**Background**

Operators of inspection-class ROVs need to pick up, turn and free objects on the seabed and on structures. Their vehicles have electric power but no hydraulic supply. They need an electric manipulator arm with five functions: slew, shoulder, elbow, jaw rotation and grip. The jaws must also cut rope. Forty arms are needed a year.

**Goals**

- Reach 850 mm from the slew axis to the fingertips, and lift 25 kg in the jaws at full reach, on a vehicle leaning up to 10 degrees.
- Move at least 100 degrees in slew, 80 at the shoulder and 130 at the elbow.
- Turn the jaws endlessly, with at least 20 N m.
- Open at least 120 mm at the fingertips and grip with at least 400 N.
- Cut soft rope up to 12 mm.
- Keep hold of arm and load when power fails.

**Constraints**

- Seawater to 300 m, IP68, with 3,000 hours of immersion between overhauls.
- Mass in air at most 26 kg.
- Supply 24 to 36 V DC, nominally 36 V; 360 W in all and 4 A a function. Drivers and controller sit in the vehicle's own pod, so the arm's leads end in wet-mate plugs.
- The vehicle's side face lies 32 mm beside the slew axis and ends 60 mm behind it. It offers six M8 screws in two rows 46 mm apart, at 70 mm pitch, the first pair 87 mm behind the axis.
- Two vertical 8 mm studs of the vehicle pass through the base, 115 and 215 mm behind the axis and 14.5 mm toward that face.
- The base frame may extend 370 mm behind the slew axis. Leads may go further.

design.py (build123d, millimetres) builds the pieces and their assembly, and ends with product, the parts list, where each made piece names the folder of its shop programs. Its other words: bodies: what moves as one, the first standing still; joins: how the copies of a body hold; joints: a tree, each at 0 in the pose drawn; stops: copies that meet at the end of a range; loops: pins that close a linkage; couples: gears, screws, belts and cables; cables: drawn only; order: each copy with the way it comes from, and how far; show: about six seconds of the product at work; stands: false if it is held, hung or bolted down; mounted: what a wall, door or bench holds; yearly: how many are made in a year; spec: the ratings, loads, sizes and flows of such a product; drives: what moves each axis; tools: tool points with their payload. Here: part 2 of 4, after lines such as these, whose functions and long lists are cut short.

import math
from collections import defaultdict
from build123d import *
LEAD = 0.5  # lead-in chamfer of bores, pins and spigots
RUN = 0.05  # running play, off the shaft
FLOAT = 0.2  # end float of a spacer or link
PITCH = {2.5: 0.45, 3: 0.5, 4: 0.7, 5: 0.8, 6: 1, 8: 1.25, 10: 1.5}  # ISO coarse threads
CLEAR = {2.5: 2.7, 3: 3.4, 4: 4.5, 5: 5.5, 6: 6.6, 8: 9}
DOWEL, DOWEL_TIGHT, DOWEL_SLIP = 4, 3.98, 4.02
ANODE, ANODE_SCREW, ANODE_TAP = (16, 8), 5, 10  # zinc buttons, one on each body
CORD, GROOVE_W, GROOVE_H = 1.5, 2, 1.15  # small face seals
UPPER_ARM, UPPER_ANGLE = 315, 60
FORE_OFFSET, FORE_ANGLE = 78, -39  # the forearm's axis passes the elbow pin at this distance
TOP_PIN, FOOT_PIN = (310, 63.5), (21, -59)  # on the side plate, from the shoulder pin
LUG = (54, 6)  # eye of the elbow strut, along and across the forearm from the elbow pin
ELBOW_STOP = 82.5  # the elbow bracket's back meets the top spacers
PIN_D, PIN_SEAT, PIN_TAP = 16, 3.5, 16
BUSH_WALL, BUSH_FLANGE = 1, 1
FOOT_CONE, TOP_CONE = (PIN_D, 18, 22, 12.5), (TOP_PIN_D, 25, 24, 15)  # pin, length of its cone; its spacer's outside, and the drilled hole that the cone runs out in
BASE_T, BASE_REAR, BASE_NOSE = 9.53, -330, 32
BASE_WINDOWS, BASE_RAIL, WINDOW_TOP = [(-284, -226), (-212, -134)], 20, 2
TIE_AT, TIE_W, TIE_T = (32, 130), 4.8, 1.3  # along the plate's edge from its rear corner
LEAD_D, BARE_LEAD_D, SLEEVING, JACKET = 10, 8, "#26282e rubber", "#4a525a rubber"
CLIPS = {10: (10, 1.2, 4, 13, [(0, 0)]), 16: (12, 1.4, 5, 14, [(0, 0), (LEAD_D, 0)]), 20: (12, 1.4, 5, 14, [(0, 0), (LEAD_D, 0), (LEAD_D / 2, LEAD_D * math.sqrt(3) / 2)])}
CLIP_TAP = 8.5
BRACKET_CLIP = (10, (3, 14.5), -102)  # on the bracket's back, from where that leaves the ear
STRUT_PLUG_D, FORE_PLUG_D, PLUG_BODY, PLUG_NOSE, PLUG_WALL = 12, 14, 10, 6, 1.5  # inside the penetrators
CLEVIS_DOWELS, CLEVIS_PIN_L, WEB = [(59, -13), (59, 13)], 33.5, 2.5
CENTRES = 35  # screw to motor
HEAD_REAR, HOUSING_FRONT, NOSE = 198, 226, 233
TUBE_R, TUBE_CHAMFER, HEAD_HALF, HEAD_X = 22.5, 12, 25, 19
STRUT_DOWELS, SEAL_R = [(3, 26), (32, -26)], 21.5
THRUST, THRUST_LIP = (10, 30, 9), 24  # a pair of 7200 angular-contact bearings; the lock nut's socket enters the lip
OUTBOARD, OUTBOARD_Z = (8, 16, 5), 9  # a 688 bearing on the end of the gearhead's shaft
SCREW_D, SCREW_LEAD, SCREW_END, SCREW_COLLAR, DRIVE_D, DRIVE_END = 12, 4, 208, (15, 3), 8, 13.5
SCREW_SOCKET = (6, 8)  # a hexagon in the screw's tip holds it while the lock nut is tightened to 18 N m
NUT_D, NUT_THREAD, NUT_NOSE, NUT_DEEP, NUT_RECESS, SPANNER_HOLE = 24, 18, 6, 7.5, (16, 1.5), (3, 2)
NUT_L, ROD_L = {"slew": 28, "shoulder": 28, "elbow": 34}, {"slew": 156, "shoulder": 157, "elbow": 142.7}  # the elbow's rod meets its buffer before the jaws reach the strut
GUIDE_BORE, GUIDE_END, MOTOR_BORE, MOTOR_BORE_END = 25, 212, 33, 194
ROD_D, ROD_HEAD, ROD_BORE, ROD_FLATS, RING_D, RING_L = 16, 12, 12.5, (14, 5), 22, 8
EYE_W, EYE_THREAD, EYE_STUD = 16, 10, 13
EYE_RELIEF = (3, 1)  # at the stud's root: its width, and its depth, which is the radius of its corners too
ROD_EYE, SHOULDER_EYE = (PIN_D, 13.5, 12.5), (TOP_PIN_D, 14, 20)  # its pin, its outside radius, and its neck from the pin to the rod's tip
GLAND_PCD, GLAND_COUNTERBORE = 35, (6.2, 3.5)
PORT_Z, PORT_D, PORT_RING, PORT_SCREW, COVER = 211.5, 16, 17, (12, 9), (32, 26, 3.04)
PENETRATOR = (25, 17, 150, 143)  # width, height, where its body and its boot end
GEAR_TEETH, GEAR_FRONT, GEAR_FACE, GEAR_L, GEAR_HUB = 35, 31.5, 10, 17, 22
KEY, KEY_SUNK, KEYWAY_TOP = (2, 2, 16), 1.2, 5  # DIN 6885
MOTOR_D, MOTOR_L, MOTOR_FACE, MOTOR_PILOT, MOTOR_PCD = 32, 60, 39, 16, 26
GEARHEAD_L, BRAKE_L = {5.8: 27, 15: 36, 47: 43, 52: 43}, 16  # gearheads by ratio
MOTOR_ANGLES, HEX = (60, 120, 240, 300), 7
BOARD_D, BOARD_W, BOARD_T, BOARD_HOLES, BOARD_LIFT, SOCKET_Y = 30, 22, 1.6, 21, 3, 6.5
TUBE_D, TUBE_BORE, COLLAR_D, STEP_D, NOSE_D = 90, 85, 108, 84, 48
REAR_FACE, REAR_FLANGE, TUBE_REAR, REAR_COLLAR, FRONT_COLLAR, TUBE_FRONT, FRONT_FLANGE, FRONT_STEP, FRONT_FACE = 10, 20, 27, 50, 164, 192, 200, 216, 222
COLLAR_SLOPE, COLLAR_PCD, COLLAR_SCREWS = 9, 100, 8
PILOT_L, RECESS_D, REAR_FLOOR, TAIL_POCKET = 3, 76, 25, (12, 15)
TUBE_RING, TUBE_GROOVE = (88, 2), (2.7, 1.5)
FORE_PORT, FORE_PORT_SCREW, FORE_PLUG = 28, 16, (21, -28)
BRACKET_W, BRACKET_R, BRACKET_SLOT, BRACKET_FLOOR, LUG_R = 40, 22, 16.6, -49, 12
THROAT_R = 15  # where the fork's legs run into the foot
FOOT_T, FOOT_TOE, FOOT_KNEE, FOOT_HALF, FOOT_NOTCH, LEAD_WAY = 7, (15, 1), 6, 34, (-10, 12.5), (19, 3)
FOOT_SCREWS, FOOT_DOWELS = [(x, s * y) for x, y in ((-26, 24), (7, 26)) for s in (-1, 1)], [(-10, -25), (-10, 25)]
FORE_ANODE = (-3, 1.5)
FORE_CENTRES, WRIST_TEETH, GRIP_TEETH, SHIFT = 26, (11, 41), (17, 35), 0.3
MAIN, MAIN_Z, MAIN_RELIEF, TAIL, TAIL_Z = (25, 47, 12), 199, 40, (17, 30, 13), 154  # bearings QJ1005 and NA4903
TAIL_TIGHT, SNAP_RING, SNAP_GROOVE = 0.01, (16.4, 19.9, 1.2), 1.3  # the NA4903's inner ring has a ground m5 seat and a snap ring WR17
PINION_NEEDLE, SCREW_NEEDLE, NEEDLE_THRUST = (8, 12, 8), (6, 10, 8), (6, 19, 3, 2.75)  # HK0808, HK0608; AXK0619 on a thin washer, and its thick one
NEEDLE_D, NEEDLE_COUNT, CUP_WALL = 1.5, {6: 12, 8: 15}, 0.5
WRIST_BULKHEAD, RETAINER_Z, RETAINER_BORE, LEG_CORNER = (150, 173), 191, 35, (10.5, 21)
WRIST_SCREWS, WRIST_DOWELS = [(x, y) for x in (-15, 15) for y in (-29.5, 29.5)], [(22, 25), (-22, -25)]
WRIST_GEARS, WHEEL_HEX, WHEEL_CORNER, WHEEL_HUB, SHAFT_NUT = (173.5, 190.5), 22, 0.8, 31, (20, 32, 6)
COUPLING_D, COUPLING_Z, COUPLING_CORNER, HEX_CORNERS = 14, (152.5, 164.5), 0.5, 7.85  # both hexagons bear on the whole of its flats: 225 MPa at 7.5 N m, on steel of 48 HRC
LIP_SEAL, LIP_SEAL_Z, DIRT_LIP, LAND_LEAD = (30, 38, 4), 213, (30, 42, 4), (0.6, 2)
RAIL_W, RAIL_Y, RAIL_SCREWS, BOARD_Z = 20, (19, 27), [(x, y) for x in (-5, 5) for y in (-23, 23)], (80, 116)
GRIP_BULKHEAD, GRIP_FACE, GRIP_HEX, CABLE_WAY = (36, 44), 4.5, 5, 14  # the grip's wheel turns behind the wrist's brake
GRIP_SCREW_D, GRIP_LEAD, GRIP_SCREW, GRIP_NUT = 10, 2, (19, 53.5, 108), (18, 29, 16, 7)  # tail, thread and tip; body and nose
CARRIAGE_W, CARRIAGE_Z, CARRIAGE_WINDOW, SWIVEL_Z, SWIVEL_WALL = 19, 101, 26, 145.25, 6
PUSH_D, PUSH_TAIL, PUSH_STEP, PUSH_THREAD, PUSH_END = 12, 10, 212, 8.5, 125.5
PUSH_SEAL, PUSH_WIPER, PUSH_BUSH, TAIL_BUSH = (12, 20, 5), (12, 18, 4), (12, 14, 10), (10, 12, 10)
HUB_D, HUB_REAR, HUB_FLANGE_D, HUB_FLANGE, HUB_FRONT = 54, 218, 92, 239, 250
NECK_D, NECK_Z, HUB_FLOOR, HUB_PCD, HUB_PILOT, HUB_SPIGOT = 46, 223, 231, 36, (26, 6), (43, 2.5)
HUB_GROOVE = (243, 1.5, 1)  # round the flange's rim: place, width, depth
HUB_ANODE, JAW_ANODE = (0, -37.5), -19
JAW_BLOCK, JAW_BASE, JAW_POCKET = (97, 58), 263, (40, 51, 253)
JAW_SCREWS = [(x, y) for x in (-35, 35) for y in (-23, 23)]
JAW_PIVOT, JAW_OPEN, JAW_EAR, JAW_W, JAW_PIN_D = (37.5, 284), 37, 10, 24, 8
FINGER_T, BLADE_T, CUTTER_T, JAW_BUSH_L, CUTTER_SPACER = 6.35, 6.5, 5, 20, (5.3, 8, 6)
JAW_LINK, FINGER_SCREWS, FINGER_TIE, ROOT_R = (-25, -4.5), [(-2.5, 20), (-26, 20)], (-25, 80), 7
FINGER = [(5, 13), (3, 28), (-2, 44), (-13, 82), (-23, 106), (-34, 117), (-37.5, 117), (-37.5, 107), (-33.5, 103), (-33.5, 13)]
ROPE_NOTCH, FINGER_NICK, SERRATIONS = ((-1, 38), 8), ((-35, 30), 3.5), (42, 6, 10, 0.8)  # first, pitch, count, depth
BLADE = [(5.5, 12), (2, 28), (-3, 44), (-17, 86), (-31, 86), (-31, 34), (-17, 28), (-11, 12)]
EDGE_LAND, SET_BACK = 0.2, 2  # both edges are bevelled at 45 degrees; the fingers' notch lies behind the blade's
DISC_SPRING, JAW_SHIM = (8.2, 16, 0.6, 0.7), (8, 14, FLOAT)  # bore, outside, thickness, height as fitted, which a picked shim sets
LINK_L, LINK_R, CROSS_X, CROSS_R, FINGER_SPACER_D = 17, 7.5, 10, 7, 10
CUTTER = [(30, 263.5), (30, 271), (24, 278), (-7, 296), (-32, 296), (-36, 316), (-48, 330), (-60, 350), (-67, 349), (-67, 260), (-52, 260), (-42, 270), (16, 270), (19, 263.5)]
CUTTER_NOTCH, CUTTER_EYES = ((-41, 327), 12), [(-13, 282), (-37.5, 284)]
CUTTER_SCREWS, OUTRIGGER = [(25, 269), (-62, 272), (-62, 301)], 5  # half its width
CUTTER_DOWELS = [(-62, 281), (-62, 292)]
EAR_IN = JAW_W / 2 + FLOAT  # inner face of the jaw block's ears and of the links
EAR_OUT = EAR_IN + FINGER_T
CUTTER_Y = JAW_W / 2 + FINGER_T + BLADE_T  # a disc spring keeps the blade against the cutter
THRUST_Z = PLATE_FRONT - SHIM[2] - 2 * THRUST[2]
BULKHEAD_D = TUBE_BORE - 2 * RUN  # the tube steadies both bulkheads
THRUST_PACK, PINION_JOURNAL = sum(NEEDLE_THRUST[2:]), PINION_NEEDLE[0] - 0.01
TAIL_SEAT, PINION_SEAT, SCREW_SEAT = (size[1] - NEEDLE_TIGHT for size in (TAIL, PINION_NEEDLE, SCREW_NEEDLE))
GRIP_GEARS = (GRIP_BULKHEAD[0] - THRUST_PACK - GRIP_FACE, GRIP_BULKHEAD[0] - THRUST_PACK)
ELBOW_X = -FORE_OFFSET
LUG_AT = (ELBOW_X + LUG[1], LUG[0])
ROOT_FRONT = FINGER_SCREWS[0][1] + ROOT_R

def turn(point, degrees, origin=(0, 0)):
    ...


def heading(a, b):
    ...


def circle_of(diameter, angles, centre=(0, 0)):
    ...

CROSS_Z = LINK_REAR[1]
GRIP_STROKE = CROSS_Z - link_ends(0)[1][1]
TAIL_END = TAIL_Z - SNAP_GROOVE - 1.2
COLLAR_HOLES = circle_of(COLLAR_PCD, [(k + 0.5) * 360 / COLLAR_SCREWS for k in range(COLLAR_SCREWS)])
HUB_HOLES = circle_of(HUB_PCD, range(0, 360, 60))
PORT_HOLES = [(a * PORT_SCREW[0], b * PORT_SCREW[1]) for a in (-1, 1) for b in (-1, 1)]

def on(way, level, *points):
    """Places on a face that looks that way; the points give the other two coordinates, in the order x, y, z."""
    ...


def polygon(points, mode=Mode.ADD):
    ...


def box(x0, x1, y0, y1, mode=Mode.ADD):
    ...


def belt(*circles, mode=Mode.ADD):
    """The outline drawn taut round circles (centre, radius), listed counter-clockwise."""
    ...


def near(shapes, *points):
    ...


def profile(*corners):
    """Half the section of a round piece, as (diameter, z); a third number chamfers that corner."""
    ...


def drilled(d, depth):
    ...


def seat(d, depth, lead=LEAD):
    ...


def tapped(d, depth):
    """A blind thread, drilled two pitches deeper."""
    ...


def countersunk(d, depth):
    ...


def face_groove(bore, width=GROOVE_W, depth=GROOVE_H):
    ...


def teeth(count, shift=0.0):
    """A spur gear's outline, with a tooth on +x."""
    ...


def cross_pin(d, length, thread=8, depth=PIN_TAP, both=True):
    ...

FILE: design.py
def rod_eye(pin, r, neck):
    """The pin runs along y through the origin."""
    relief, deep = EYE_RELIEF
    with BuildPart() as eye:
        with BuildSketch(Plane.XZ):
            belt(((0, 0), r), ((-ROD_D / 2, -neck), 0), ((ROD_D / 2, -neck), 0))
            box(-r, r, -neck - r, -neck, Mode.SUBTRACT)
        extrude(amount=EYE_W / 2, both=True)
        with BuildSketch(Plane.XZ):
            add(Plane.XZ.to_local_coords(profile((0, -neck), (EYE_THREAD, -neck), (EYE_THREAD, -neck - EYE_STUD, 1), (0, -neck - EYE_STUD))))
            with Locations((EYE_THREAD / 2, -neck - relief / 2)):
                SlotOverall(relief, 2 * deep, rotation=90, mode=Mode.SUBTRACT)
        revolve(axis=Axis.Z)
        with Locations(*on("+Y", EYE_W / 2)):
            seat(pin + 2 * BUSH_WALL, EYE_W)
    return eye.part


def make_rod_eye():
    return rod_eye(*ROD_EYE)


def make_shoulder_eye():
    return rod_eye(*SHOULDER_EYE)


def make_transfer_gear():
    with BuildPart() as gear:
        extrude(teeth(GEAR_TEETH), GEAR_FACE, dir=(0, 0, 1))
        revolve(profile((0, GEAR_FACE), (GEAR_HUB, GEAR_FACE), (GEAR_HUB, GEAR_L, LEAD), (0, GEAR_L)), Axis.Z)
        with Locations(*on("-Z", 0)):
            seat(DRIVE_D, GEAR_L, 0.3)
        with BuildSketch():
            box(0, KEYWAY_TOP, -KEY[0] / 2, KEY[0] / 2)
        extrude(amount=GEAR_L, mode=Mode.SUBTRACT)
        with Locations(*on("+X", GEAR_HUB / 2, (0, (GEAR_FACE + GEAR_L) / 2))):
            drilled(3, GEAR_HUB / 2)  # M3, over the key
    return gear.part


def make_hall_board():
    with BuildPart() as board:
        with BuildSketch():
            Circle(BOARD_D / 2)
            Rectangle(BOARD_D + 2, BOARD_W, mode=Mode.INTERSECT)
            with GridLocations(BOARD_HOLES, 0, 2, 1):
                Circle(CLEAR[2.5] / 2, mode=Mode.SUBTRACT)
        extrude(amount=BOARD_T)
    return board.part


# ================================================================ forearm
def bracket_back():
    """The two ends of the flat that comes to lie on the top spacers, as (x, z)."""
    along, across = turn((TOP_PIN[0] - UPPER_ARM, TOP_PIN[1]), UPPER_ANGLE - FORE_ANGLE - ELBOW_STOP)
    elbow, spacer, r = (ELBOW_X, 0), (ELBOW_X + across, along), TOP_CONE[2] / 2
    normal = heading(elbow, spacer) - math.degrees(math.acos((BRACKET_R + r) / math.dist(elbow, spacer)))
    return [turn((BRACKET_R, 0), normal, elbow), turn((-r, FOOT_KNEE), normal, spacer)]


def bracket_clip():
    """The clip's screw on that flat; z points out of it, and x to the lead."""
    (x, z), (along, y), slope = bracket_back()[0], BRACKET_CLIP[1], heading(*bracket_back())
    return Pos(x, y, z) * Rot(0, -slope, 0) * Pos(along, 0) * Rot(0, 0, BRACKET_CLIP[2]) * Rot(180, 0, 0)


def make_elbow_bracket():
    """Its back is the elbow's upper stop: it comes to lie on the top spacers, while the rod is still a millimetre from the elbow pin."""
    elbow, (toe, tip), half, back = (ELBOW_X, 0), FOOT_TOE, BRACKET_W / 2, bracket_back()
    heel = BRACKET_FLOOR + FOOT_HALF - half
    with BuildPart() as bracket:
        with BuildSketch(Plane.XZ) as side:
            belt((elbow, BRACKET_R), (LUG_AT, LUG_R))
            polygon([elbow, *back, (toe, tip), (toe, REAR_FACE), (ELBOW_X, REAR_FACE)])
            fillet(near(side.vertices(), (ELBOW_X + BRACKET_R, REAR_FACE)), THROAT_R)
        extrude(amount=FOOT_HALF, both=True)
        with BuildSketch() as plan:  # it widens into the foot; the penetrator lies between the legs
            polygon([(2 * ELBOW_X, 0), (2 * ELBOW_X, half), (BRACKET_FLOOR, half), (heel, FOOT_HALF), (toe, FOOT_HALF), (toe, 0)])
            fillet(near(plan.vertices(), (heel, FOOT_HALF), (toe, FOOT_HALF)), 7)
            fillet(near(plan.vertices(), (BRACKET_FLOOR, half)), THROAT_R)
            mirror(about=Plane.XZ)
            with Locations((FOOT_NOTCH[0], 0)):
                RectangleRounded(2 * FOOT_HALF, 2 * FOOT_NOTCH[1], 7, align=(Align.MIN, Align.CENTER), mode=Mode.SUBTRACT)
        extrude(amount=2 * LUG[0], both=True, mode=Mode.INTERSECT)
        with BuildSketch():  # the rod sweeps this fork; its floor is round, since the legs bend most there
            with Locations((BRACKET_FLOOR, 0)):
                SlotOverall(FORE_OFFSET, BRACKET_SLOT, align=(Align.MAX, Align.CENTER))
        extrude(amount=2 * LUG[0], both=True, mode=Mode.SUBTRACT)
        with BuildSketch(Plane.XY.offset(LEAD_WAY[1])):  # the lead lies in this channel, under the shoulder rod's eye
            with Locations((BRACKET_FLOOR - LEAD_WAY[0] / 2, 0)):
                SlotOverall(toe - BRACKET_FLOOR, LEAD_WAY[0], align=(Align.MIN, Align.CENTER))
        extrude(amount=-2 * BRACKET_R, mode=Mode.SUBTRACT)
        with Locations(*on("-Z", -BRACKET_R, *FOOT_SCREWS)):
            drilled(CLEAR[6], BRACKET_R + REAR_FACE)
            drilled(11, BRACKET_R + REAR_FACE - FOOT_T)
        with Locations(*on("+Z", REAR_FACE, *FOOT_DOWELS)):
            drilled(DOWEL_SLIP, 7)
        with Locations(*on("+Y", half, elbow), *on("-Y", -half, elbow)):
            seat(PIN_D + 2 * BUSH_WALL, half)
        with Locations(*on("-Y", -half, LUG_AT)):
            seat(PIN_D, CLEVIS_PIN_L)
        with Locations(*on("+Y", half, LUG_AT)):
            drilled(CLEAR[6], half)
            drilled(11, BRACKET_W - CLEVIS_PIN_L - WEB)
        with Locations(bracket_clip()):
            tapped(CLIPS[BRACKET_CLIP[0]][2], CLIP_TAP)
        with Locations(*on("-Y", -FOOT_HALF, FORE_ANODE)):
            tapped(ANODE_SCREW, ANODE_TAP)
    return bracket.part


def make_rear_cap():
    pilot = TUBE_BORE - RUN
    with BuildPart() as cap:
        revolve(profile((0, REAR_FACE), (STEP_D, REAR_FACE, 1), (STEP_D, REAR_FLANGE), (COLLAR_D, REAR_FLANGE, LEAD), (COLLAR_D, TUBE_REAR, 0.3), (pilot, TUBE_REAR),
                        (pilot, TUBE_REAR + PILOT_L, LEAD), (RECESS_D + 2, TUBE_REAR + PILOT_L, LEAD), (RECESS_D + 2, REAR_FLOOR), (TAIL_POCKET[0], REAR_FLOOR), TAIL_POCKET, (0, TAIL_POCKET[1])), Axis.Z)
        with Locations(*on("-Z", REAR_FLANGE, *COLLAR_HOLES)):
            drilled(CLEAR[4], TUBE_REAR - REAR_FLANGE)
        with Locations(*on("-Z", REAR_FACE, *FOOT_SCREWS)):
            tapped(6, 10.5)
        with Locations(*on("-Z", REAR_FACE, *FOOT_DOWELS)):
            drilled(DOWEL_TIGHT, 7)
        with Locations(*on("-Z", REAR_FACE, (FORE_PORT, 0))):
            drilled(PORT_D, REAR_FLOOR - REAR_FACE)
            face_groove(PORT_RING)
        with Locations(*on("-Z", REAR_FACE, (FORE_PORT, -FORE_PORT_SCREW), (FORE_PORT, FORE_PORT_SCREW))):
            tapped(4, 9)
        with Locations(*on("-Z", REAR_FACE, FORE_PLUG)):  # leak-test port
            tapped(4, 10)
            drilled(4 - PITCH[4], REAR_FLOOR - REAR_FACE)
    return cap.part


def make_forearm_tube():
    with BuildPart() as tube:
        revolve(profile((TUBE_BORE, TUBE_REAR, LEAD), (COLLAR_D, TUBE_REAR, 0.3), (COLLAR_D, REAR_COLLAR), (TUBE_D, REAR_COLLAR + COLLAR_SLOPE), (TUBE_D, FRONT_COLLAR - COLLAR_SLOPE),
                        (COLLAR_D, FRONT_COLLAR), (COLLAR_D, TUBE_FRONT, 0.3), (TUBE_BORE, TUBE_FRONT, LEAD)), Axis.Z)
        for way, z in (("-Z", TUBE_REAR), ("+Z", TUBE_FRONT)):
            with Locations(*on(way, z)):
                face_groove(TUBE_RING[0], *TUBE_GROOVE)
            with Locations(*on(way, z, *COLLAR_HOLES)):
                tapped(4, 10)
    return tube.part


def make_front_cap():
    """Its nose holds the pressure seal and, ahead of a ring of grease, the dirt lip."""
    pilot, rear, bearing, lip, bore = TUBE_BORE - RUN, TUBE_FRONT - PILOT_L, MAIN_Z + MAIN[2], FRONT_FACE - DIRT_LIP[2], LIP_SEAL[0] + 0.6
    with BuildPart() as cap:
        revolve(profile((RECESS_D, rear, LEAD), (pilot, rear, LEAD), (pilot, TUBE_FRONT), (COLLAR_D, TUBE_FRONT, 0.3), (COLLAR_D, FRONT_FLANGE, LEAD), (STEP_D, FRONT_FLANGE), (STEP_D, FRONT_STEP, 2),
                        (NOSE_D, FRONT_STEP), (NOSE_D, FRONT_FACE, LEAD), (DIRT_LIP[1], FRONT_FACE, LEAD), (DIRT_LIP[1], lip), (LIP_SEAL[1], lip, LEAD), (LIP_SEAL[1], LIP_SEAL_Z), (bore, LIP_SEAL_Z),
                        (bore, bearing + 0.5), (MAIN_RELIEF, bearing + 0.5), (MAIN_RELIEF, bearing), (MAIN[1], bearing), (MAIN[1], MAIN_Z, LEAD), (RECESS_D, MAIN_Z)), Axis.Z)
        with Locations(*on("+Z", FRONT_FLANGE, *COLLAR_HOLES)):
            drilled(CLEAR[4], FRONT_FLANGE - TUBE_FRONT)
        with Locations(*on("-Z", MAIN_Z, *WRIST_SCREWS)):
            tapped(5, 12.5)
    return cap.part


def make_bearing_retainer():
    """Holds the main bearing in, and carries the wrist pinion's front bearing."""
    thick = MAIN_Z - RETAINER_Z
    with BuildPart() as ring:
        revolve(profile((RETAINER_BORE, RETAINER_Z, LEAD), (RECESS_D - RUN, RETAINER_Z, LEAD), (RECESS_D - RUN, MAIN_Z, LEAD), (RETAINER_BORE, MAIN_Z, LEAD)), Axis.Z)
        with Locations(*on("-Z", RETAINER_Z, *WRIST_SCREWS)):
            drilled(CLEAR[5], thick)
        with Locations(*on("-Z", RETAINER_Z, *WRIST_DOWELS)):
            drilled(DOWEL_TIGHT, thick)
        with Locations(*on("-Z", RETAINER_Z, (FORE_CENTRES, 0))):
            seat(PINION_SEAT, thick, 0.3)
    return ring.part


def make_wrist_bulkhead():
    (rear, front), (x, y) = WRIST_BULKHEAD, LEG_CORNER
    thick, tail = front - rear, TAIL_Z + TAIL[2]
    with BuildPart() as bulkhead:
        with BuildSketch(Plane.XY.offset(rear)):
            Circle(BULKHEAD_D / 2)
        extrude(amount=thick)
        with BuildSketch(Plane.XY.offset(front)):  # four legs, centred by the front cap's recess
            Circle((RECESS_D - RUN) / 2)
            Rectangle(2 * x, BULKHEAD_D, mode=Mode.SUBTRACT)
            Rectangle(BULKHEAD_D, 2 * y, mode=Mode.SUBTRACT)
        extrude(amount=RETAINER_Z - front)
        with Locations(*on("+Z", front)):
            drilled(SHAFT_NUT[1] + 2, front - tail)
            drilled(TAIL[1] - 5, thick)
        with Locations(*on("+Z", tail)):
            seat(TAIL_SEAT, TAIL[2])
        with Locations(*on("+Z", front, (FORE_CENTRES, 0))):
            seat(PINION_SEAT, thick, 0.3)
        with Locations(*on("-Z", rear, (FORE_CENTRES, 0))):  # the coupling turns in the gearhead's pilot hole
            seat(MOTOR_PILOT, thick - PINION_NEEDLE[2])
        with Locations(*on("+Z", front, *circle_of(MOTOR_PCD, MOTOR_ANGLES, (FORE_CENTRES, 0)))):
            drilled(CLEAR[3], thick)
            drilled(*GLAND_COUNTERBORE)
        with Locations(*on("+Z", front, *RAIL_SCREWS)):
            countersunk(4, thick)
        with Locations(*on("+Z", RETAINER_Z, *WRIST_SCREWS)):
            drilled(CLEAR[5], RETAINER_Z - rear)
        with Locations(*on("+Z", RETAINER_Z, *WRIST_DOWELS)):
            drilled(DOWEL_SLIP, 7)
    return bulkhead.part


def make_motor_rail():
    """Joins the bulkheads; the carriage slides on its inner face."""
    rear, front, holes = GRIP_BULKHEAD[1], WRIST_BULKHEAD[0], [p for p in RAIL_SCREWS if p[1] > 0]
    with BuildPart() as rail:
        with BuildSketch(Plane.XZ.offset(-RAIL_Y[1])):
            box(-RAIL_W / 2, RAIL_W / 2, rear, front)
            with Locations(*[(0, z + s * BOARD_HOLES / 2) for z in BOARD_Z for s in (-1, 1)]):
                Circle(2.5 / 2, mode=Mode.SUBTRACT)  # M2.5
        extrude(amount=RAIL_Y[1] - RAIL_Y[0])
        with Locations(*on("-Z", rear, *holes), *on("+Z", front, *holes)):
            tapped(4, 13.5)
    return rail.part


def make_grip_bulkhead():
    """The grip screw's thrust bearings lie on its two faces."""
    rear, front = GRIP_BULKHEAD
    with BuildPart() as bulkhead:
        with BuildSketch(Plane.XY.offset(rear)):
            Circle(BULKHEAD_D / 2)
            box(CABLE_WAY, BULKHEAD_D, -BULKHEAD_D, BULKHEAD_D, Mode.SUBTRACT)
            with Locations((-FORE_CENTRES, 0)):
                Circle(MOTOR_PILOT / 2, mode=Mode.SUBTRACT)
            with Locations((FORE_CENTRES, 0)):  # the wrist's brake passes here
                Circle(MOTOR_BORE / 2, mode=Mode.SUBTRACT)
        extrude(amount=front - rear)
        with Locations(*on("-Z", rear)):
            seat(SCREW_SEAT, front - rear, 0.3)
        with Locations(*on("-Z", rear, *circle_of(MOTOR_PCD, MOTOR_ANGLES, (-FORE_CENTRES, 0)))):
            countersunk(3, front - rear)
        with Locations(*on("-Z", rear, *RAIL_SCREWS)):
            countersunk(4, front - rear)
    return bulkhead.part


def hex_hole(flats, length, corner=0):
    with BuildSketch() as hole:
        RegularPolygon(flats / 2, 6, major_radius=False)
        if corner:
            fillet(hole.vertices(), corner)
    extrude(hole.sketch, length, dir=(0, 0, 1), mode=Mode.SUBTRACT)


def make_wrist_pinion():
    """Runs in two needle bearings of its own, so that the gearhead gives torque only."""
    (rear, front), journal, tip = WRIST_GEARS, PINION_JOURNAL, sum(COUPLING_Z) / 2 - FLOAT
    with BuildPart() as pinion:
        revolve(profile((0, COUPLING_Z[1]), (HEX_CORNERS, COUPLING_Z[1]), (journal, COUPLING_Z[1] + 0.3), (journal, MAIN_Z - 0.5, 0.3), (0, MAIN_Z - 0.5)), Axis.Z)
        with BuildSketch(Plane.XY.offset(rear)):
            add(teeth(WRIST_TEETH[0], SHIFT))
        extrude(amount=front - rear)
        with BuildSketch(Plane.XY.offset(COUPLING_Z[1])):
            RegularPolygon((HEX - RUN) / 2, 6, major_radius=False)
            Circle(HEX_CORNERS / 2, mode=Mode.INTERSECT)
        extrude(amount=tip - COUPLING_Z[1])
        revolve(profile((HEX, tip), (journal, tip), (journal, tip + (journal - HEX) / 2)), Axis.Z, mode=Mode.SUBTRACT)  # leads into needles and coupling
    return pinion.part


def make_coupling():
    length = COUPLING_Z[1] - COUPLING_Z[0] - FLOAT
    with BuildPart() as coupling:
        revolve(profile((0, 0), (COUPLING_D, 0, LEAD), (COUPLING_D, length, LEAD), (0, length)), Axis.Z)
        hex_hole(HEX, length, COUPLING_CORNER)
    return coupling.part


def make_wrist_wheel():
    """The shaft's nut presses its hub against the main bearing's split inner ring."""
    face, length = WRIST_GEARS[1] - WRIST_GEARS[0], MAIN_Z - WRIST_GEARS[0]
    with BuildPart() as wheel:
        extrude(teeth(WRIST_TEETH[1], -SHIFT), face, dir=(0, 0, 1))
        revolve(profile((MAIN[0] + 0.5, face), (WHEEL_HUB, face), (WHEEL_HUB, length, 0.3), (MAIN[0] + 0.5, length, 0.3)), Axis.Z)
        fillet(near(wheel.edges().filter_by(GeomType.CIRCLE), (WHEEL_HUB / 2, 0, face)), WHEEL_CORNER)
        hex_hole(WHEEL_HEX, face, WHEEL_CORNER)
    return wheel.part


def grip_gear(count, flats):
    with BuildPart() as gear:
        extrude(teeth(count), GRIP_FACE, dir=(0, 0, 1))
        hex_hole(flats, GRIP_FACE)
    return gear.part


def make_grip_pinion():
    return grip_gear(GRIP_TEETH[0], HEX)


def make_grip_wheel():
    return grip_gear(GRIP_TEETH[1], GRIP_HEX)


def make_wrist_shaft():
    """The seals' land is ground and hard chromed, and has a long lead-in for their lips."""
    (hex_rear, hex_front), land, thread, end, pilot = (z + 0.5 for z in WRIST_GEARS), MAIN_Z + MAIN[2], TAIL_Z + TAIL[2], HUB_FLOOR + HUB_PILOT[1], HUB_PILOT[0] - RUN
    nut, relief, bush, step = SHAFT_NUT[0], hex_rear - 2.15, TAIL_END + TAIL_BUSH[2], PUSH_STEP - round(GRIP_STROKE) - 2
    tail, groove = TAIL[0] + TAIL_TIGHT, TAIL_Z - SNAP_GROOVE
    with BuildPart() as shaft:
        revolve(profile((TAIL_BUSH[1], TAIL_END, 0.3), (tail, TAIL_END, 0.3), (tail, groove), (SNAP_RING[0], groove), (SNAP_RING[0], TAIL_Z), (tail, TAIL_Z), (tail, thread),
                        (nut, thread, LEAD), (nut, relief), (nut - 1.5, relief), (nut - 1.5, hex_rear),
                        (MAIN[0], hex_rear, LEAD), (MAIN[0], land), (LIP_SEAL[0] - 2 * LAND_LEAD[0], land), (LIP_SEAL[0], land + LAND_LEAD[1]),
                        (LIP_SEAL[0], NECK_Z), (NECK_D, NECK_Z, LEAD), (NECK_D, HUB_FLOOR, LEAD), (pilot, HUB_FLOOR), (pilot, end, LEAD), (PUSH_SEAL[1], end, LEAD), (PUSH_SEAL[1], HUB_FLOOR),
                        (PUSH_D + 0.5, HUB_FLOOR), (PUSH_D + 0.5, step), (PUSH_TAIL + 0.5, step), (PUSH_TAIL + 0.5, bush), (TAIL_BUSH[1], bush)), Axis.Z)
        with BuildSketch(Plane.XY.offset(hex_rear)):
            Circle(MAIN[0])
            RegularPolygon((WHEEL_HEX - RUN) / 2, 6, major_radius=False, mode=Mode.SUBTRACT)
        extrude(amount=hex_front - hex_rear, mode=Mode.SUBTRACT)
        with Locations(*on("+Z", HUB_FLOOR, *HUB_HOLES)):
            drilled(5, HUB_FLOOR - NECK_Z)  # M5
    return shaft.part


def make_carriage():
    """Carries the ball nut and slides between the rails. The push rod swivels on its front wall; its horns stop the open jaws."""
    half, wall, thread = RAIL_Y[0] - RUN, SWIVEL_Z - SWIVEL_WALL, GRIP_NUT[3] + 1
    with BuildPart() as carriage:
        with BuildSketch(Plane.YZ):
            box(-half, half, CARRIAGE_Z, WRIST_BULKHEAD[0])
            for z, length in ((CARRIAGE_Z + thread, wall - CARRIAGE_Z - thread), (SWIVEL_Z, CARRIAGE_WINDOW)):
                with Locations((0, z)):
                    RectangleRounded(CARRIAGE_WINDOW, length, 3.3, align=(Align.CENTER, Align.MIN), mode=Mode.SUBTRACT)
        extrude(amount=CARRIAGE_W / 2, both=True)
        with Locations(*on("-Z", CARRIAGE_Z)):
            drilled(GRIP_NUT[2], thread)  # M16 x 1
        with Locations(*on("+Z", SWIVEL_Z)):
            drilled(CLEAR[6], SWIVEL_WALL)
    return carriage.part


def make_push_rod():
    """One piece with its crosshead, which carries the links' pins. It turns with the wrist, so that it only slides in its seal."""
    stem, tail, d, shoulder = NEEDLE_THRUST[0], PUSH_TAIL - RUN, PUSH_D - RUN, SWIVEL_Z + THRUST_PACK
    with BuildPart() as rod:
        with BuildSketch(Plane.XZ):
            with Locations((0, CROSS_Z)):
                SlotCenterToCenter(2 * CROSS_X, 2 * CROSS_R)
        extrude(amount=JAW_W / 2, both=True)
        revolve(profile((0, PUSH_END), (stem, PUSH_END, LEAD), (stem, shoulder), (tail, shoulder, LEAD), (tail, PUSH_STEP), (d, PUSH_STEP + 3), (d, CROSS_Z - CROSS_R), (0, CROSS_Z - CROSS_R)), Axis.Z)
        with Locations(*on("+Y", JAW_W / 2, (-CROSS_X, CROSS_Z), (CROSS_X, CROSS_Z))):
            seat(JAW_PIN_D, JAW_W, 0.3)
    return rod.part


# ================================================================ hub and jaws
def make_wrist_hub():
    """Its skirt shrouds the front cap's nose."""
    floor, end, spigot, skirt = HUB_FLOOR + HUB_PILOT[1] + 0.1, HUB_FRONT + HUB_SPIGOT[1], HUB_SPIGOT[0] - RUN, NOSE_D + 1
    wiper, bush, bore = end - PUSH_WIPER[2], end - PUSH_WIPER[2] - PUSH_BUSH[2], PUSH_D + 0.5
    groove, wide, deep = HUB_GROOVE
    with BuildPart() as hub:
        revolve(profile((bore, floor), (HUB_PILOT[0], floor), (HUB_PILOT[0], HUB_FLOOR, LEAD), (skirt, HUB_FLOOR), (skirt, HUB_REAR, LEAD), (HUB_D, HUB_REAR, 1), (HUB_D, HUB_FLANGE),
                        (HUB_FLANGE_D, HUB_FLANGE, 1.5), (HUB_FLANGE_D, groove), (HUB_FLANGE_D - 2 * deep, groove), (HUB_FLANGE_D - 2 * deep, groove + wide), (HUB_FLANGE_D, groove + wide),
                        (HUB_FLANGE_D, HUB_FRONT, 1), (spigot, HUB_FRONT), (spigot, end, LEAD), (PUSH_WIPER[1], end, LEAD), (PUSH_WIPER[1], wiper),
                        (PUSH_BUSH[1], wiper, LEAD), (PUSH_BUSH[1], bush), (bore, bush)), Axis.Z)
        with Locations(*on("+Z", end, *HUB_HOLES)):
            drilled(CLEAR[5], end - HUB_FLOOR)
            drilled(9.5, end - HUB_FLANGE)
        with Locations(*on("+Z", HUB_FRONT, *JAW_SCREWS, HUB_ANODE)):
            drilled(5, HUB_FRONT - HUB_FLANGE)  # M5
    return hub.part


def make_jaw_block():
    (px, pz), (boss, _, tip), half = JAW_PIVOT, CUTTER_SCREWS, JAW_BLOCK[0] / 2
    inner, w, ear = JAW_POCKET[0] / 2, OUTRIGGER, -px - JAW_EAR
    with BuildPart() as block:
        with BuildSketch(Plane.XZ.offset(-CUTTER_Y)) as arm:  # the cutter lies on this outrigger
            polygon([(-half, HUB_FRONT), (-half, JAW_BASE), (tip[0] + w, JAW_BASE), (tip[0] + w, tip[1]), (tip[0] - w, tip[1]), (tip[0] - w, JAW_BASE - 3)])
            with Locations(tip):
                Circle(w)
            fillet(near(arm.vertices(), (tip[0] + w, JAW_BASE)), 3.5)
        extrude(amount=CUTTER_Y)
        with BuildSketch(Plane.XZ.offset(-EAR_OUT)):  # a web ties it to the ear
            box(tip[0] + w, ear, JAW_BASE, pz)
            with Locations(((tip[0] + w + ear) / 2, pz)):
                Circle((ear - tip[0] - w) / 2, mode=Mode.SUBTRACT)
        extrude(amount=EAR_OUT)
        with BuildSketch(Plane.XY.offset(JAW_BASE)):
            with Locations((tip[0] + w, EAR_IN)):
                RectangleRounded(half, half, 7, align=(Align.MIN, Align.MAX))
        extrude(amount=half, mode=Mode.SUBTRACT)
        with BuildSketch(Plane.XY.offset(HUB_FRONT)):
            Rectangle(*JAW_BLOCK)
        extrude(amount=JAW_BASE - HUB_FRONT)
        with BuildSketch(Plane.XZ.offset(EAR_IN), Plane.XZ.offset(-EAR_OUT)):  # two ears for each jaw
            belt(((inner, JAW_BASE), 0), ((half, JAW_BASE), 0), (JAW_PIVOT, JAW_EAR), ((inner, boss[1] + w), 0))
            mirror(about=Plane.YZ)
        extrude(amount=FINGER_T)
        with BuildSketch(Plane.XZ.offset(-CUTTER_Y)):  # the cutter's other end lies on this boss
            box(inner, boss[0] + w, JAW_BASE, boss[1] + w)
        extrude(amount=CUTTER_Y - EAR_OUT)
        with BuildSketch(Plane.XY.offset(JAW_POCKET[2])):  # the crosshead draws back into it
            RectangleRounded(*JAW_POCKET[:2], 5)
        extrude(amount=JAW_BASE - JAW_POCKET[2], mode=Mode.SUBTRACT)
        with Locations(*on("-Z", HUB_FRONT)):  # it passes over the crosshead
            seat(HUB_SPIGOT[0], JAW_BASE - HUB_FRONT)
        with Locations(*on("-Z", HUB_FRONT, *JAW_SCREWS)):
            drilled(CLEAR[5], JAW_BASE - HUB_FRONT)
        with Locations(*on("+Y", EAR_OUT, (px, pz), (-px, pz))):
            seat(JAW_PIN_D, 2 * EAR_OUT, 0.3)
        with Locations(*on("+Y", CUTTER_Y, boss)):
            drilled(5, CUTTER_Y - EAR_IN)  # M5
        with Locations(*on("+Y", CUTTER_Y, *CUTTER_SCREWS[1:])):
            tapped(5, 15.5)
        with Locations(*on("+Y", CUTTER_Y, *CUTTER_DOWELS)):
            drilled(DOWEL_TIGHT, 8)
    return block.part


def make_jaw_root():
    """x outward and y forward from the pivot."""
    with BuildPart() as root:
        with BuildSketch():
            belt(((0, 0), JAW_EAR), (FINGER_SCREWS[0], ROOT_R), (FINGER_SCREWS[1], ROOT_R), (JAW_LINK, LINK_R))
            with Locations(*FINGER_SCREWS):
                Circle(6 / 2, mode=Mode.SUBTRACT)  # M6
        extrude(amount=JAW_W / 2, both=True)
        with Locations(*on("+Z", JAW_W / 2)):
            seat(JAW_PIN_D + 2 * BUSH_WALL, JAW_W, 0.3)
        with Locations(*on("-Z", -JAW_W / 2)):  # for the disc spring
            drilled(DISC_SPRING[1] + 0.5, DISC_SPRING[3])
        with Locations(*on("+Z", JAW_W / 2, JAW_LINK)):
            seat(JAW_PIN_D, JAW_W, 0.3)
        with Locations(*on("+Y", ROOT_FRONT, (JAW_ANODE, 0))):  # between the fingers
            tapped(ANODE_SCREW, ANODE_TAP)
    return root.part

def make_finger():
    """Faced on both sides: its thickness sets the blade against the cutter."""
    first, pitch, count, depth = SERRATIONS
    with BuildPart() as finger:
        with BuildSketch() as flat:
            polygon(FINGER)
            fillet(near(flat.vertices(), *FINGER[3:5]), 30)
            fillet(near(flat.vertices(), FINGER[0], FINGER[5], FINGER[9]), 3)
            for centre, r in ((ROPE_NOTCH[0], ROPE_NOTCH[1] + SET_BACK), FINGER_NICK):
                with Locations(centre):
                    Circle(r, mode=Mode.SUBTRACT)
            with Locations(*[(FINGER[9][0] + depth - pitch / 2, first + k * pitch) for k in range(count)]):
                Circle(pitch / 2, mode=Mode.SUBTRACT)
            with Locations(*FINGER_SCREWS, FINGER_TIE):
                Circle(CLEAR[6] / 2, mode=Mode.SUBTRACT)
        extrude(amount=FINGER_T)
    return finger.part


def make_finger_spacer():
    with BuildPart() as spacer:
        revolve(profile((6, 0), (FINGER_SPACER_D, 0, 0.3), (FINGER_SPACER_D, JAW_W, 0.3), (6, JAW_W)), Axis.Z)  # M6 through
    return spacer.part


def make_blade():
    """Lies on the finger with its bevel; z = BLADE_T is the face that shears."""
    centre, r = ROPE_NOTCH
    with BuildPart() as blade:
        with BuildSketch() as flat:
            polygon(BLADE)
            fillet(near(flat.vertices(), BLADE[0], *BLADE[3:]), 5)
        extrude(amount=BLADE_T)
        with Locations(*on("-Z", 0, centre)):
            seat(2 * r, BLADE_T, BLADE_T - EDGE_LAND)
        with Locations(*on("+Z", BLADE_T, FINGER_SCREWS[0])):
            countersunk(6, BLADE_T)
        with Locations(*on("+Z", BLADE_T, FINGER_TIE)):
            drilled(CLEAR[6], BLADE_T)
    return blade.part


def make_cutter():
    """x across and y along the forearm; z = CUTTER_T is the face that shears."""
    centre, r = CUTTER_NOTCH
    with BuildPart() as cutter:
        with BuildSketch() as flat:
            polygon(CUTTER)
            fillet(flat.vertices(), 2.5)
            with Locations(*CUTTER_SCREWS):
                Circle(CLEAR[5] / 2, mode=Mode.SUBTRACT)
            with Locations(*CUTTER_DOWELS):
                Circle(DOWEL_SLIP / 2, mode=Mode.SUBTRACT)
            with Locations(*CUTTER_EYES):  # a key reaches the pins' screws through these
                Circle(7, mode=Mode.SUBTRACT)
        extrude(amount=CUTTER_T)
        with Locations(*on("-Z", 0, centre)):
            seat(2 * r, CUTTER_T, CUTTER_T - EDGE_LAND)
    return cutter.part


def make_jaw_link():
    with BuildPart() as link:
        with BuildSketch():
            with Locations((LINK_L / 2, 0)):
                SlotCenterToCenter(LINK_L, 2 * LINK_R)
        extrude(amount=FINGER_T)
        with Locations(*on("+Z", FINGER_T, (0, 0), (LINK_L, 0))):
            seat(JAW_PIN_D, FINGER_T, 0.3)
    return link.part


def make_jaw_pin():
    return cross_pin(JAW_PIN_D, 2 * EAR_OUT + 0.1, 5, 10)


# ================================================================ bought parts
def screw(kind, d, length):
    """Socket screws: the head bears on z = 0, the shank points to -z."""
    tip, head = (d, -length, min(0.12 * d, 0.6)), {2.5: 4.5, 3: 5.5, 4: 7, 5: 8.5, 6: 10, 8: 13}[d]
    top, key = {"ISO4762": (d, {2.5: 2, 3: 2.5, 4: 3, 5: 4, 6: 5, 8: 6}), "ISO10642": (0, {3: 2, 4: 2.5, 5: 3, 6: 4, 8: 5}), "ISO4026": (0, {3: 1.5, 5: 2.5})}[kind]
    rim = {"ISO4762": [(d, 0), (head, 0), (head, d, 0.1 * d)], "ISO10642": [(d, -0.62 * d), (2.24 * d, 0)], "ISO4026": [(d, 0)]}[kind]
    with BuildPart() as part:
        revolve(profile((0, -length), tip, *rim, (0, top)), Axis.Z)
        with BuildSketch(Plane.XY.offset(top)):
            RegularPolygon(key[d] / 2, 6, major_radius=False)
        extrude(amount=-0.5 * d, mode=Mode.SUBTRACT)
    return part.part


def ring(bore, outside, length):
    with BuildPart() as part:
        revolve(profile((bore, 0), (outside, 0), (outside, length), (bore, length)), Axis.Z)
    return part.part


def dowel(length, d=DOWEL):
    with BuildPart() as pin:
        revolve(profile((0, 0), (d, 0, 0.1 * d), (d, length, 0.1 * d), (0, length)), Axis.Z)
    return pin.part


def anode():
    d, height = ANODE
    with BuildPart() as button:
        revolve(profile((0, 0), (d, 0), (d, height, 1), (0, height)), Axis.Z)
        with Locations(*on("+Z", height)):
            countersunk(ANODE_SCREW, height)
    return button.part


def snap_ring():
    bore, outside, thick = SNAP_RING
    with BuildPart() as part:
        with BuildSketch():
            Circle(outside / 2)
            Circle(bore / 2, mode=Mode.SUBTRACT)
            box(0, outside, -thick, thick, Mode.SUBTRACT)
        extrude(amount=thick)
    return part.part


def clip_leads(size):
    """The leads' centres in a clip, as (x, z) from the foot of its screw."""
    _, band, _, reach, leads = CLIPS[size]
    return [(reach + x, band + LEAD_D / 2 + z) for x, z in leads]


def p_clip(size):
    """Drawn tight round its leads, which run along y; both legs lie under the screw."""
    (width, band, d, reach, _), centres = CLIPS[size], clip_leads(size)
    with BuildPart() as clip:
        with BuildSketch(Plane.XZ):
            box(-width / 2, reach, 0, 2 * band)
            for r, mode in ((LEAD_D / 2 + band, Mode.ADD), (LEAD_D / 2, Mode.SUBTRACT)):
                if len(centres) > 1:
                    belt(*[(centre, r) for centre in centres], mode=mode)
                else:
                    with Locations(*centres):
                        Circle(r, mode=mode)
        extrude(amount=width / 2, both=True)
        fillet(clip.edges().filter_by(Axis.Z).group_by(Axis.X)[0], 0.4 * width)
        with Locations(*on("+Z", 2 * band)):
            drilled(CLEAR[d], 2 * band)
    return clip.part


def flanged_bush(bore, outside, length, flange, thick):
    with BuildPart() as bush:
        revolve(profile((bore, thick - length), (outside, thick - length, 0.4), (outside, 0), (flange, 0), (flange, thick), (bore, thick, 0.3)), Axis.Z)
    return bush.part


def bearing_ring(size, outer):
    bore, outside, width = size
    race = bore + 0.32 * (outside - bore)
    return ring(race + 0.6, outside, width) if outer else ring(bore, race, width)


def o_ring(bore, cord):
    with BuildPart() as seal:
        Torus((bore + cord) / 2, cord / 2)
    return seal.part


def oval_ring():
    with BuildPart() as seal:
        with BuildLine():
            Line((0, -SEAL_R), (CENTRES, -SEAL_R))
            CenterArc((CENTRES, 0), SEAL_R, -90, 180)
            Line((CENTRES, SEAL_R), (0, SEAL_R))
            CenterArc((0, 0), SEAL_R, 90, 180)
        with BuildSketch(Plane.YZ):
            with Locations((-SEAL_R, 0)):
                Circle(CORD / 2)
        sweep()
    return seal.part


def lip_seal(bore, outside, height, tight=0):
    """The heel lies on z = 0, the lips open to the sea at +z."""
    w, outside = outside - bore, outside + tight
    with BuildPart() as seal:
        revolve(profile((bore + 0.07 * w, 0), (bore + 0.93 * w, 0), (outside, 0.7 * height), (outside, 0.9 * height), (bore + 0.88 * w, height), (bore + 0.7 * w, height), (bore + 0.5 * w, 0.55 * height),
                        (bore + 0.3 * w, height), (bore + 0.12 * w, height), (bore, 0.9 * height), (bore, 0.7 * height)), Axis.Z)
    return seal.part


def needle_cup(bore, outside, width):
    with BuildPart() as cup:
        Cylinder(outside / 2, width)
        fillet(cup.edges().filter_by(GeomType.CIRCLE), 0.8 * CUP_WALL)  # drawn and rolled over
        Cylinder(outside / 2 - CUP_WALL, width - 2 * CUP_WALL, mode=Mode.SUBTRACT)
        Cylinder(bore / 2 + 0.2 * NEEDLE_D, width, mode=Mode.SUBTRACT)  # the lips keep the cage in
    return Pos(0, 0, width / 2) * cup.part


def needles(bore, _, width):
    middle, room = (bore + NEEDLE_D) / 2, width - 2 * CUP_WALL
    with BuildPart() as cage:
        Cylinder(middle + 0.25 * NEEDLE_D, room - 0.2)
        Cylinder(middle - 0.2 * NEEDLE_D, room, mode=Mode.SUBTRACT)
        with PolarLocations(middle, NEEDLE_COUNT[bore]):
            Cylinder(NEEDLE_D / 2 - 0.01, room - 0.4 * NEEDLE_D - 0.6)
    return Pos(0, 0, width / 2) * cage.part


def thrust_ring(cage):
    """z = 0 is the face that stands still."""
    bore, outside, needles, washer = NEEDLE_THRUST
    with BuildPart() as part:
        start, end, d = (0, needles - RUN, bore + 0.1) if cage else (needles, needles + washer, bore)
        revolve(profile((d, start), (outside, start), (outside, end), (d, end)), Axis.Z)
    return part.part


def disc_spring():
    bore, outside, thick, height = DISC_SPRING
    with BuildPart() as disc:
        revolve(profile((bore, height - thick), (outside, 0), (outside, thick), (bore, height)), Axis.Z)
    return disc.part


def slotted_nut():
    bore, outside, thick = SHAFT_NUT
    with BuildPart() as nut:
        revolve(profile((bore, 0), (outside, 0, LEAD), (outside, thick, 2), (bore, thick)), Axis.Z)
        with PolarLocations(outside / 2, 4):
            Box(4, 4, 3 * thick, mode=Mode.SUBTRACT)
    return nut.part


def nylon_nut(d):
    flats, height, total = {5: (8, 4.7, 6.2), 6: (10, 5.2, 7)}[d]
    with BuildPart() as nut:
        with BuildSketch():
            RegularPolygon(flats / 2, 6, major_radius=False)
        extrude(amount=total)
        revolve(profile((d, 0), (flats, 0), (1.16 * flats, 0.1 * d), (1.16 * flats, height - 0.1 * d), (flats, height), (0.94 * flats, height), (0.8 * flats, total), (d, total)), Axis.Z, mode=Mode.INTERSECT)
    return nut.part


def lock_nut():
    with BuildPart() as nut:
        with BuildSketch():
            RegularPolygon(8, 6, major_radius=False)
        extrude(amount=5)
        revolve(profile((THRUST[0], 0), (16, 0), (18.6, 1), (18.6, 4), (16, 5), (THRUST[0], 5)), Axis.Z, mode=Mode.INTERSECT)
    return nut.part


def key():
    with BuildPart() as part:
        with BuildSketch():
            SlotOverall(KEY[2], KEY[0])
        extrude(amount=KEY[1])
        chamfer(part.faces().sort_by(Axis.Z)[0].edges() + part.faces().sort_by(Axis.Z)[-1].edges(), 0.2)
    return part.part


def keyway(z):
    with BuildSketch(Plane.YZ.offset(DRIVE_D / 2 - KEY_SUNK)) as slot:
        with Locations((0, z)):
            SlotOverall(KEY[2], KEY[0], rotation=90)
    return slot.sketch


def strut_screw():
    """Its collar bears on the front bearing's inner ring."""
    (collar, thick), shoulder = SCREW_COLLAR, THRUST_Z + 2 * THRUST[2]
    with BuildPart() as part:
        revolve(profile((0, DRIVE_END), (DRIVE_D - 0.02, DRIVE_END, LEAD), (DRIVE_D - 0.02, GEAR_FRONT), (THRUST[0], GEAR_FRONT, 0.3), (THRUST[0], shoulder), (collar, shoulder), (collar, shoulder + thick, 0.3),
                        (SCREW_D, shoulder + thick), (SCREW_D, SCREW_END, 1), (0, SCREW_END)), Axis.Z)
        extrude(keyway(GEAR_FRONT - GEAR_L / 2), KEY[1], dir=(1, 0, 0), mode=Mode.SUBTRACT)
        with BuildSketch(Plane.XY.offset(SCREW_END)):
            RegularPolygon(SCREW_SOCKET[0] / 2, 6, major_radius=False)
        extrude(amount=-SCREW_SOCKET[1], mode=Mode.SUBTRACT)
    return part.part


def ball_nut(bore, d, length, nose_d, nose, recess=None):
    """z = 0 is the shoulder that it is screwed against; a hook spanner takes it by the two holes."""
    with BuildPart() as nut:
        revolve(profile((bore, -length), (d, -length, LEAD), (d, 0), (nose_d, 0), (nose_d, nose, LEAD), (bore, nose)), Axis.Z)
        with Locations(*on("+X", d / 2, (0, -SPANNER_HOLE[0])), *on("-X", -d / 2, (0, -SPANNER_HOLE[0]))):
            drilled(*SPANNER_HOLE)
        if recess:  # the screw's collar runs clear in it
            with Locations(*on("-Z", -length)):
                drilled(*recess)
    return nut.part


def strut_nut(name):
    return ball_nut(SCREW_D, NUT_D, NUT_L[name], NUT_THREAD, NUT_NOSE, NUT_RECESS)


def grip_screw():
    """Its tail carries the thrust bearings, the wheel on a hexagon, and a lock nut."""
    (tail, _, tip), (wheel, journal), shoulder = GRIP_SCREW, GRIP_GEARS, GRIP_BULKHEAD[1] + THRUST_PACK
    with BuildPart() as part:
        revolve(profile((0, tail), (GRIP_HEX, tail, LEAD), (GRIP_HEX, wheel + 0.5), (0, wheel + 0.5)), Axis.Z)
        with BuildSketch(Plane.XY.offset(wheel + 0.5)):
            RegularPolygon((GRIP_HEX - RUN) / 2, 6, major_radius=False)
        extrude(amount=GRIP_FACE)
        revolve(profile((0, journal + 0.5), (SCREW_NEEDLE[0], journal + 0.5), (SCREW_NEEDLE[0], shoulder), (GRIP_SCREW_D, shoulder), (GRIP_SCREW_D, tip, LEAD), (0, tip)), Axis.Z)
    return part.part


def gearhead(ratio):
    """Its face is z = 0, and the shaft points to +z."""
    length = GEARHEAD_L[ratio]
    with BuildPart() as head:
        revolve(profile((0, -length), (MOTOR_D, -length, 0.4), (MOTOR_D, 0, 0.4), (MOTOR_PILOT - RUN, 0), (MOTOR_PILOT - RUN, 2, 0.3), (DRIVE_D + 0.2, 2), (DRIVE_D + 0.2, -12), (0, -12)), Axis.Z)
        with Locations(*on("+Z", 0, *circle_of(MOTOR_PCD, MOTOR_ANGLES))):
            drilled(3, 7)
    return head.part


def motor(ratio):
    front = -GEARHEAD_L[ratio]
    with BuildPart() as can:
        revolve(profile((0, front - MOTOR_L), (MOTOR_D, front - MOTOR_L, 0.4), (MOTOR_D, front, 0.4), (0, front)), Axis.Z)
    return can.part


def brake(ratio):
    """On the motor's tail: springs apply it, and its coil lifts it."""
    front = -GEARHEAD_L[ratio] - MOTOR_L
    with BuildPart() as case:
        revolve(profile((0, front - BRAKE_L), (MOTOR_D, front - BRAKE_L, 1), (MOTOR_D, front, 0.4), (0, front)), Axis.Z)
        with Locations(*on("-Z", front - BRAKE_L, (0, -BOARD_HOLES / 2), (0, BOARD_HOLES / 2))):
            drilled(2.5, 5)
    return case.part


def keyed_shaft():
    with BuildPart() as shaft:
        revolve(profile((0, -12), (DRIVE_D - 0.02, -12), (DRIVE_D - 0.02, MOTOR_FACE - OUTBOARD_Z, LEAD), (0, MOTOR_FACE - OUTBOARD_Z)), Axis.Z)
        extrude(keyway(MOTOR_FACE - GEAR_FRONT + GEAR_L / 2), KEY[1], dir=(1, 0, 0), mode=Mode.SUBTRACT)
    return shaft.part


def hex_shaft(start, end):
    with BuildPart() as shaft:
        revolve(profile((0, -12), (DRIVE_D, -12), (DRIVE_D, start), (0, start)), Axis.Z)
        with BuildSketch(Plane.XY.offset(start)):
            RegularPolygon((HEX - RUN) / 2, 6, major_radius=False)
            Circle(HEX_CORNERS / 2, mode=Mode.INTERSECT)
        extrude(amount=end - start)
    return shaft.part


def socket(d):
    """A penetrator's dry side."""
    return ring(d - 2 * PLUG_WALL, d, PLUG_NOSE)


def motor_plug(d):
    """z = 0 meets the socket's rim; the cores leave at +z."""
    nose = d - 2 * PLUG_WALL
    with BuildPart() as body:
        revolve(profile((0, 0.5 - PLUG_NOSE), (nose, 0.5 - PLUG_NOSE, LEAD), (nose, 0), (d, 0), (d, PLUG_BODY, 1), (0, PLUG_BODY)), Axis.Z)
    return body.part


def strut_penetrator():
    """Moulded right-angle cable entry, in the strut's coordinates."""
    width, height, tail, boot = PENETRATOR
    with BuildPart() as body:
        with BuildSketch(Plane.XZ.offset(-HEAD_HALF)) as plan:
            box(CENTRES - width / 2, CENTRES + width / 2, tail, HEAD_REAR + 1)
            fillet(plan.vertices().group_by(Axis.Y)[0], 9)
            with Locations((CENTRES, PORT_Z)):
                RectangleRounded(COVER[0] - 1, COVER[1], 3)
        extrude(amount=-height)
        chamfer(body.faces().sort_by(Axis.Y)[-1].edges(), 1)
        with Locations((CENTRES, HEAD_HALF + height / 2, tail + 1)):
            Cone(LEAD_D / 2 + 0.5, height / 2 - 1.5, tail + 1 - boot, align=(Align.CENTER, Align.CENTER, Align.MAX))
        with Locations(*on("-Y", HEAD_HALF, *[(CENTRES + x, PORT_Z + z) for x, z in PORT_HOLES])):
            drilled(4, 9)
        with Locations(*on("-Y", HEAD_HALF, (CENTRES, PORT_Z))):
            add(socket(STRUT_PLUG_D))
    return body.part


def forearm_penetrator():
    with BuildPart() as body:
        with BuildSketch(Plane.XZ) as side:  # its tail is cut back to clear the shoulder rod's eye when the arm is straight
            polygon([(41, REAR_FACE), (14, REAR_FACE), (-8, 4), (-8, -10), (-1, -18), (41, -18)])
        extrude(amount=11, both=True)
        chamfer([e for f in body.faces().filter_by(Axis.Y) for e in f.edges() if e.center().Z < REAR_FACE - 0.1], 1.5)
        with BuildSketch(Plane.XY.offset(REAR_FACE)):
            with Locations((FORE_PORT, 0)):
                SlotCenterToCenter(2 * FORE_PORT_SCREW - 12, 24, rotation=90)
            with Locations((FORE_PORT, -FORE_PORT_SCREW), (FORE_PORT, FORE_PORT_SCREW)):
                Circle(CLEAR[4] / 2, mode=Mode.SUBTRACT)
        extrude(amount=-4)
        with Locations(*on("+Z", REAR_FACE, (FORE_PORT, 0))):
            add(socket(FORE_PLUG_D))
    return body.part


def cable_tie():
    """Drawn round three leads and the rail that they lie on; z along the leads, y = 0 on the rail."""
    r = LEAD_D / 2
    with BuildPart() as tie:
        with BuildSketch() as band:
            for grow, mode in ((TIE_T, Mode.ADD), (0, Mode.SUBTRACT)):
                belt(((-r, r), r + grow), ((r, r), r + grow), ((0, r + r * math.sqrt(3)), r + grow), mode=mode)
                box(-BASE_RAIL / 2 - grow, BASE_RAIL / 2 + grow, -BASE_T - grow, r, mode)
        extrude(amount=TIE_W / 2, both=True)
        with Locations((-BASE_RAIL / 2 - 3, -2, 0)):
            Box(5.6, 8, 7.9)
    return tie.part


def bundle_tie():
    """Drawn round the three leads alone, in the same frame."""
    r = LEAD_D / 2
    top = r + r * math.sqrt(3)
    with BuildPart() as tie:
        with BuildSketch():
            for grow, mode in ((TIE_T, Mode.ADD), (0, Mode.SUBTRACT)):
                belt(((-r, r), r + grow), ((r, r), r + grow), ((0, top), r + grow), mode=mode)
        extrude(amount=TIE_W / 2, both=True)
        with Locations((0, top + r + 3, 0)):
            Box(8, 5.6, 7.9)
    return tie.part


def plug():
    """In-line wet-mate plug with its locking sleeve; the lead enters at z = 0."""
    with BuildPart() as body:
        revolve(profile((0, 0), (12, 0), (19, 22), (19, 38), (24, 38, 1), (24, 66, 1), (18, 66), (18, 56), (0, 56)), Axis.Z)
        with Locations((0, 0, 56)):
            with PolarLocations(5.5, 8):
                Cylinder(0.9, 8, align=(Align.CENTER, Align.CENTER, Align.MIN))
    return body.part


# ================================================================ putting it together
places, bodies, joins = defaultdict(list), defaultdict(list), []
joints, loops, couples, stops, drives, cables = [], [], [], [], [], []
FLIP = Rot(180, 0, 0)


def rounded(vector):
    return [round(v, 4) for v in vector]


def pointing(origin, degrees):
    """Frame of a strut or the forearm: z along it, y toward the near side."""
    c, s = turn((1, 0), degrees)
    return Location(Plane((origin[0], 0, origin[1]), x_dir=(-s, 0, c), z_dir=(c, 0, s)))


def upright(origin, degrees):
    """Frame of the yoke or the upper arm: z toward the near side."""
    c, s = turn((1, 0), degrees)
    return Location(Plane((origin[0], 0, origin[1]), x_dir=(c, 0, s), z_dir=(0, -1, 0)))
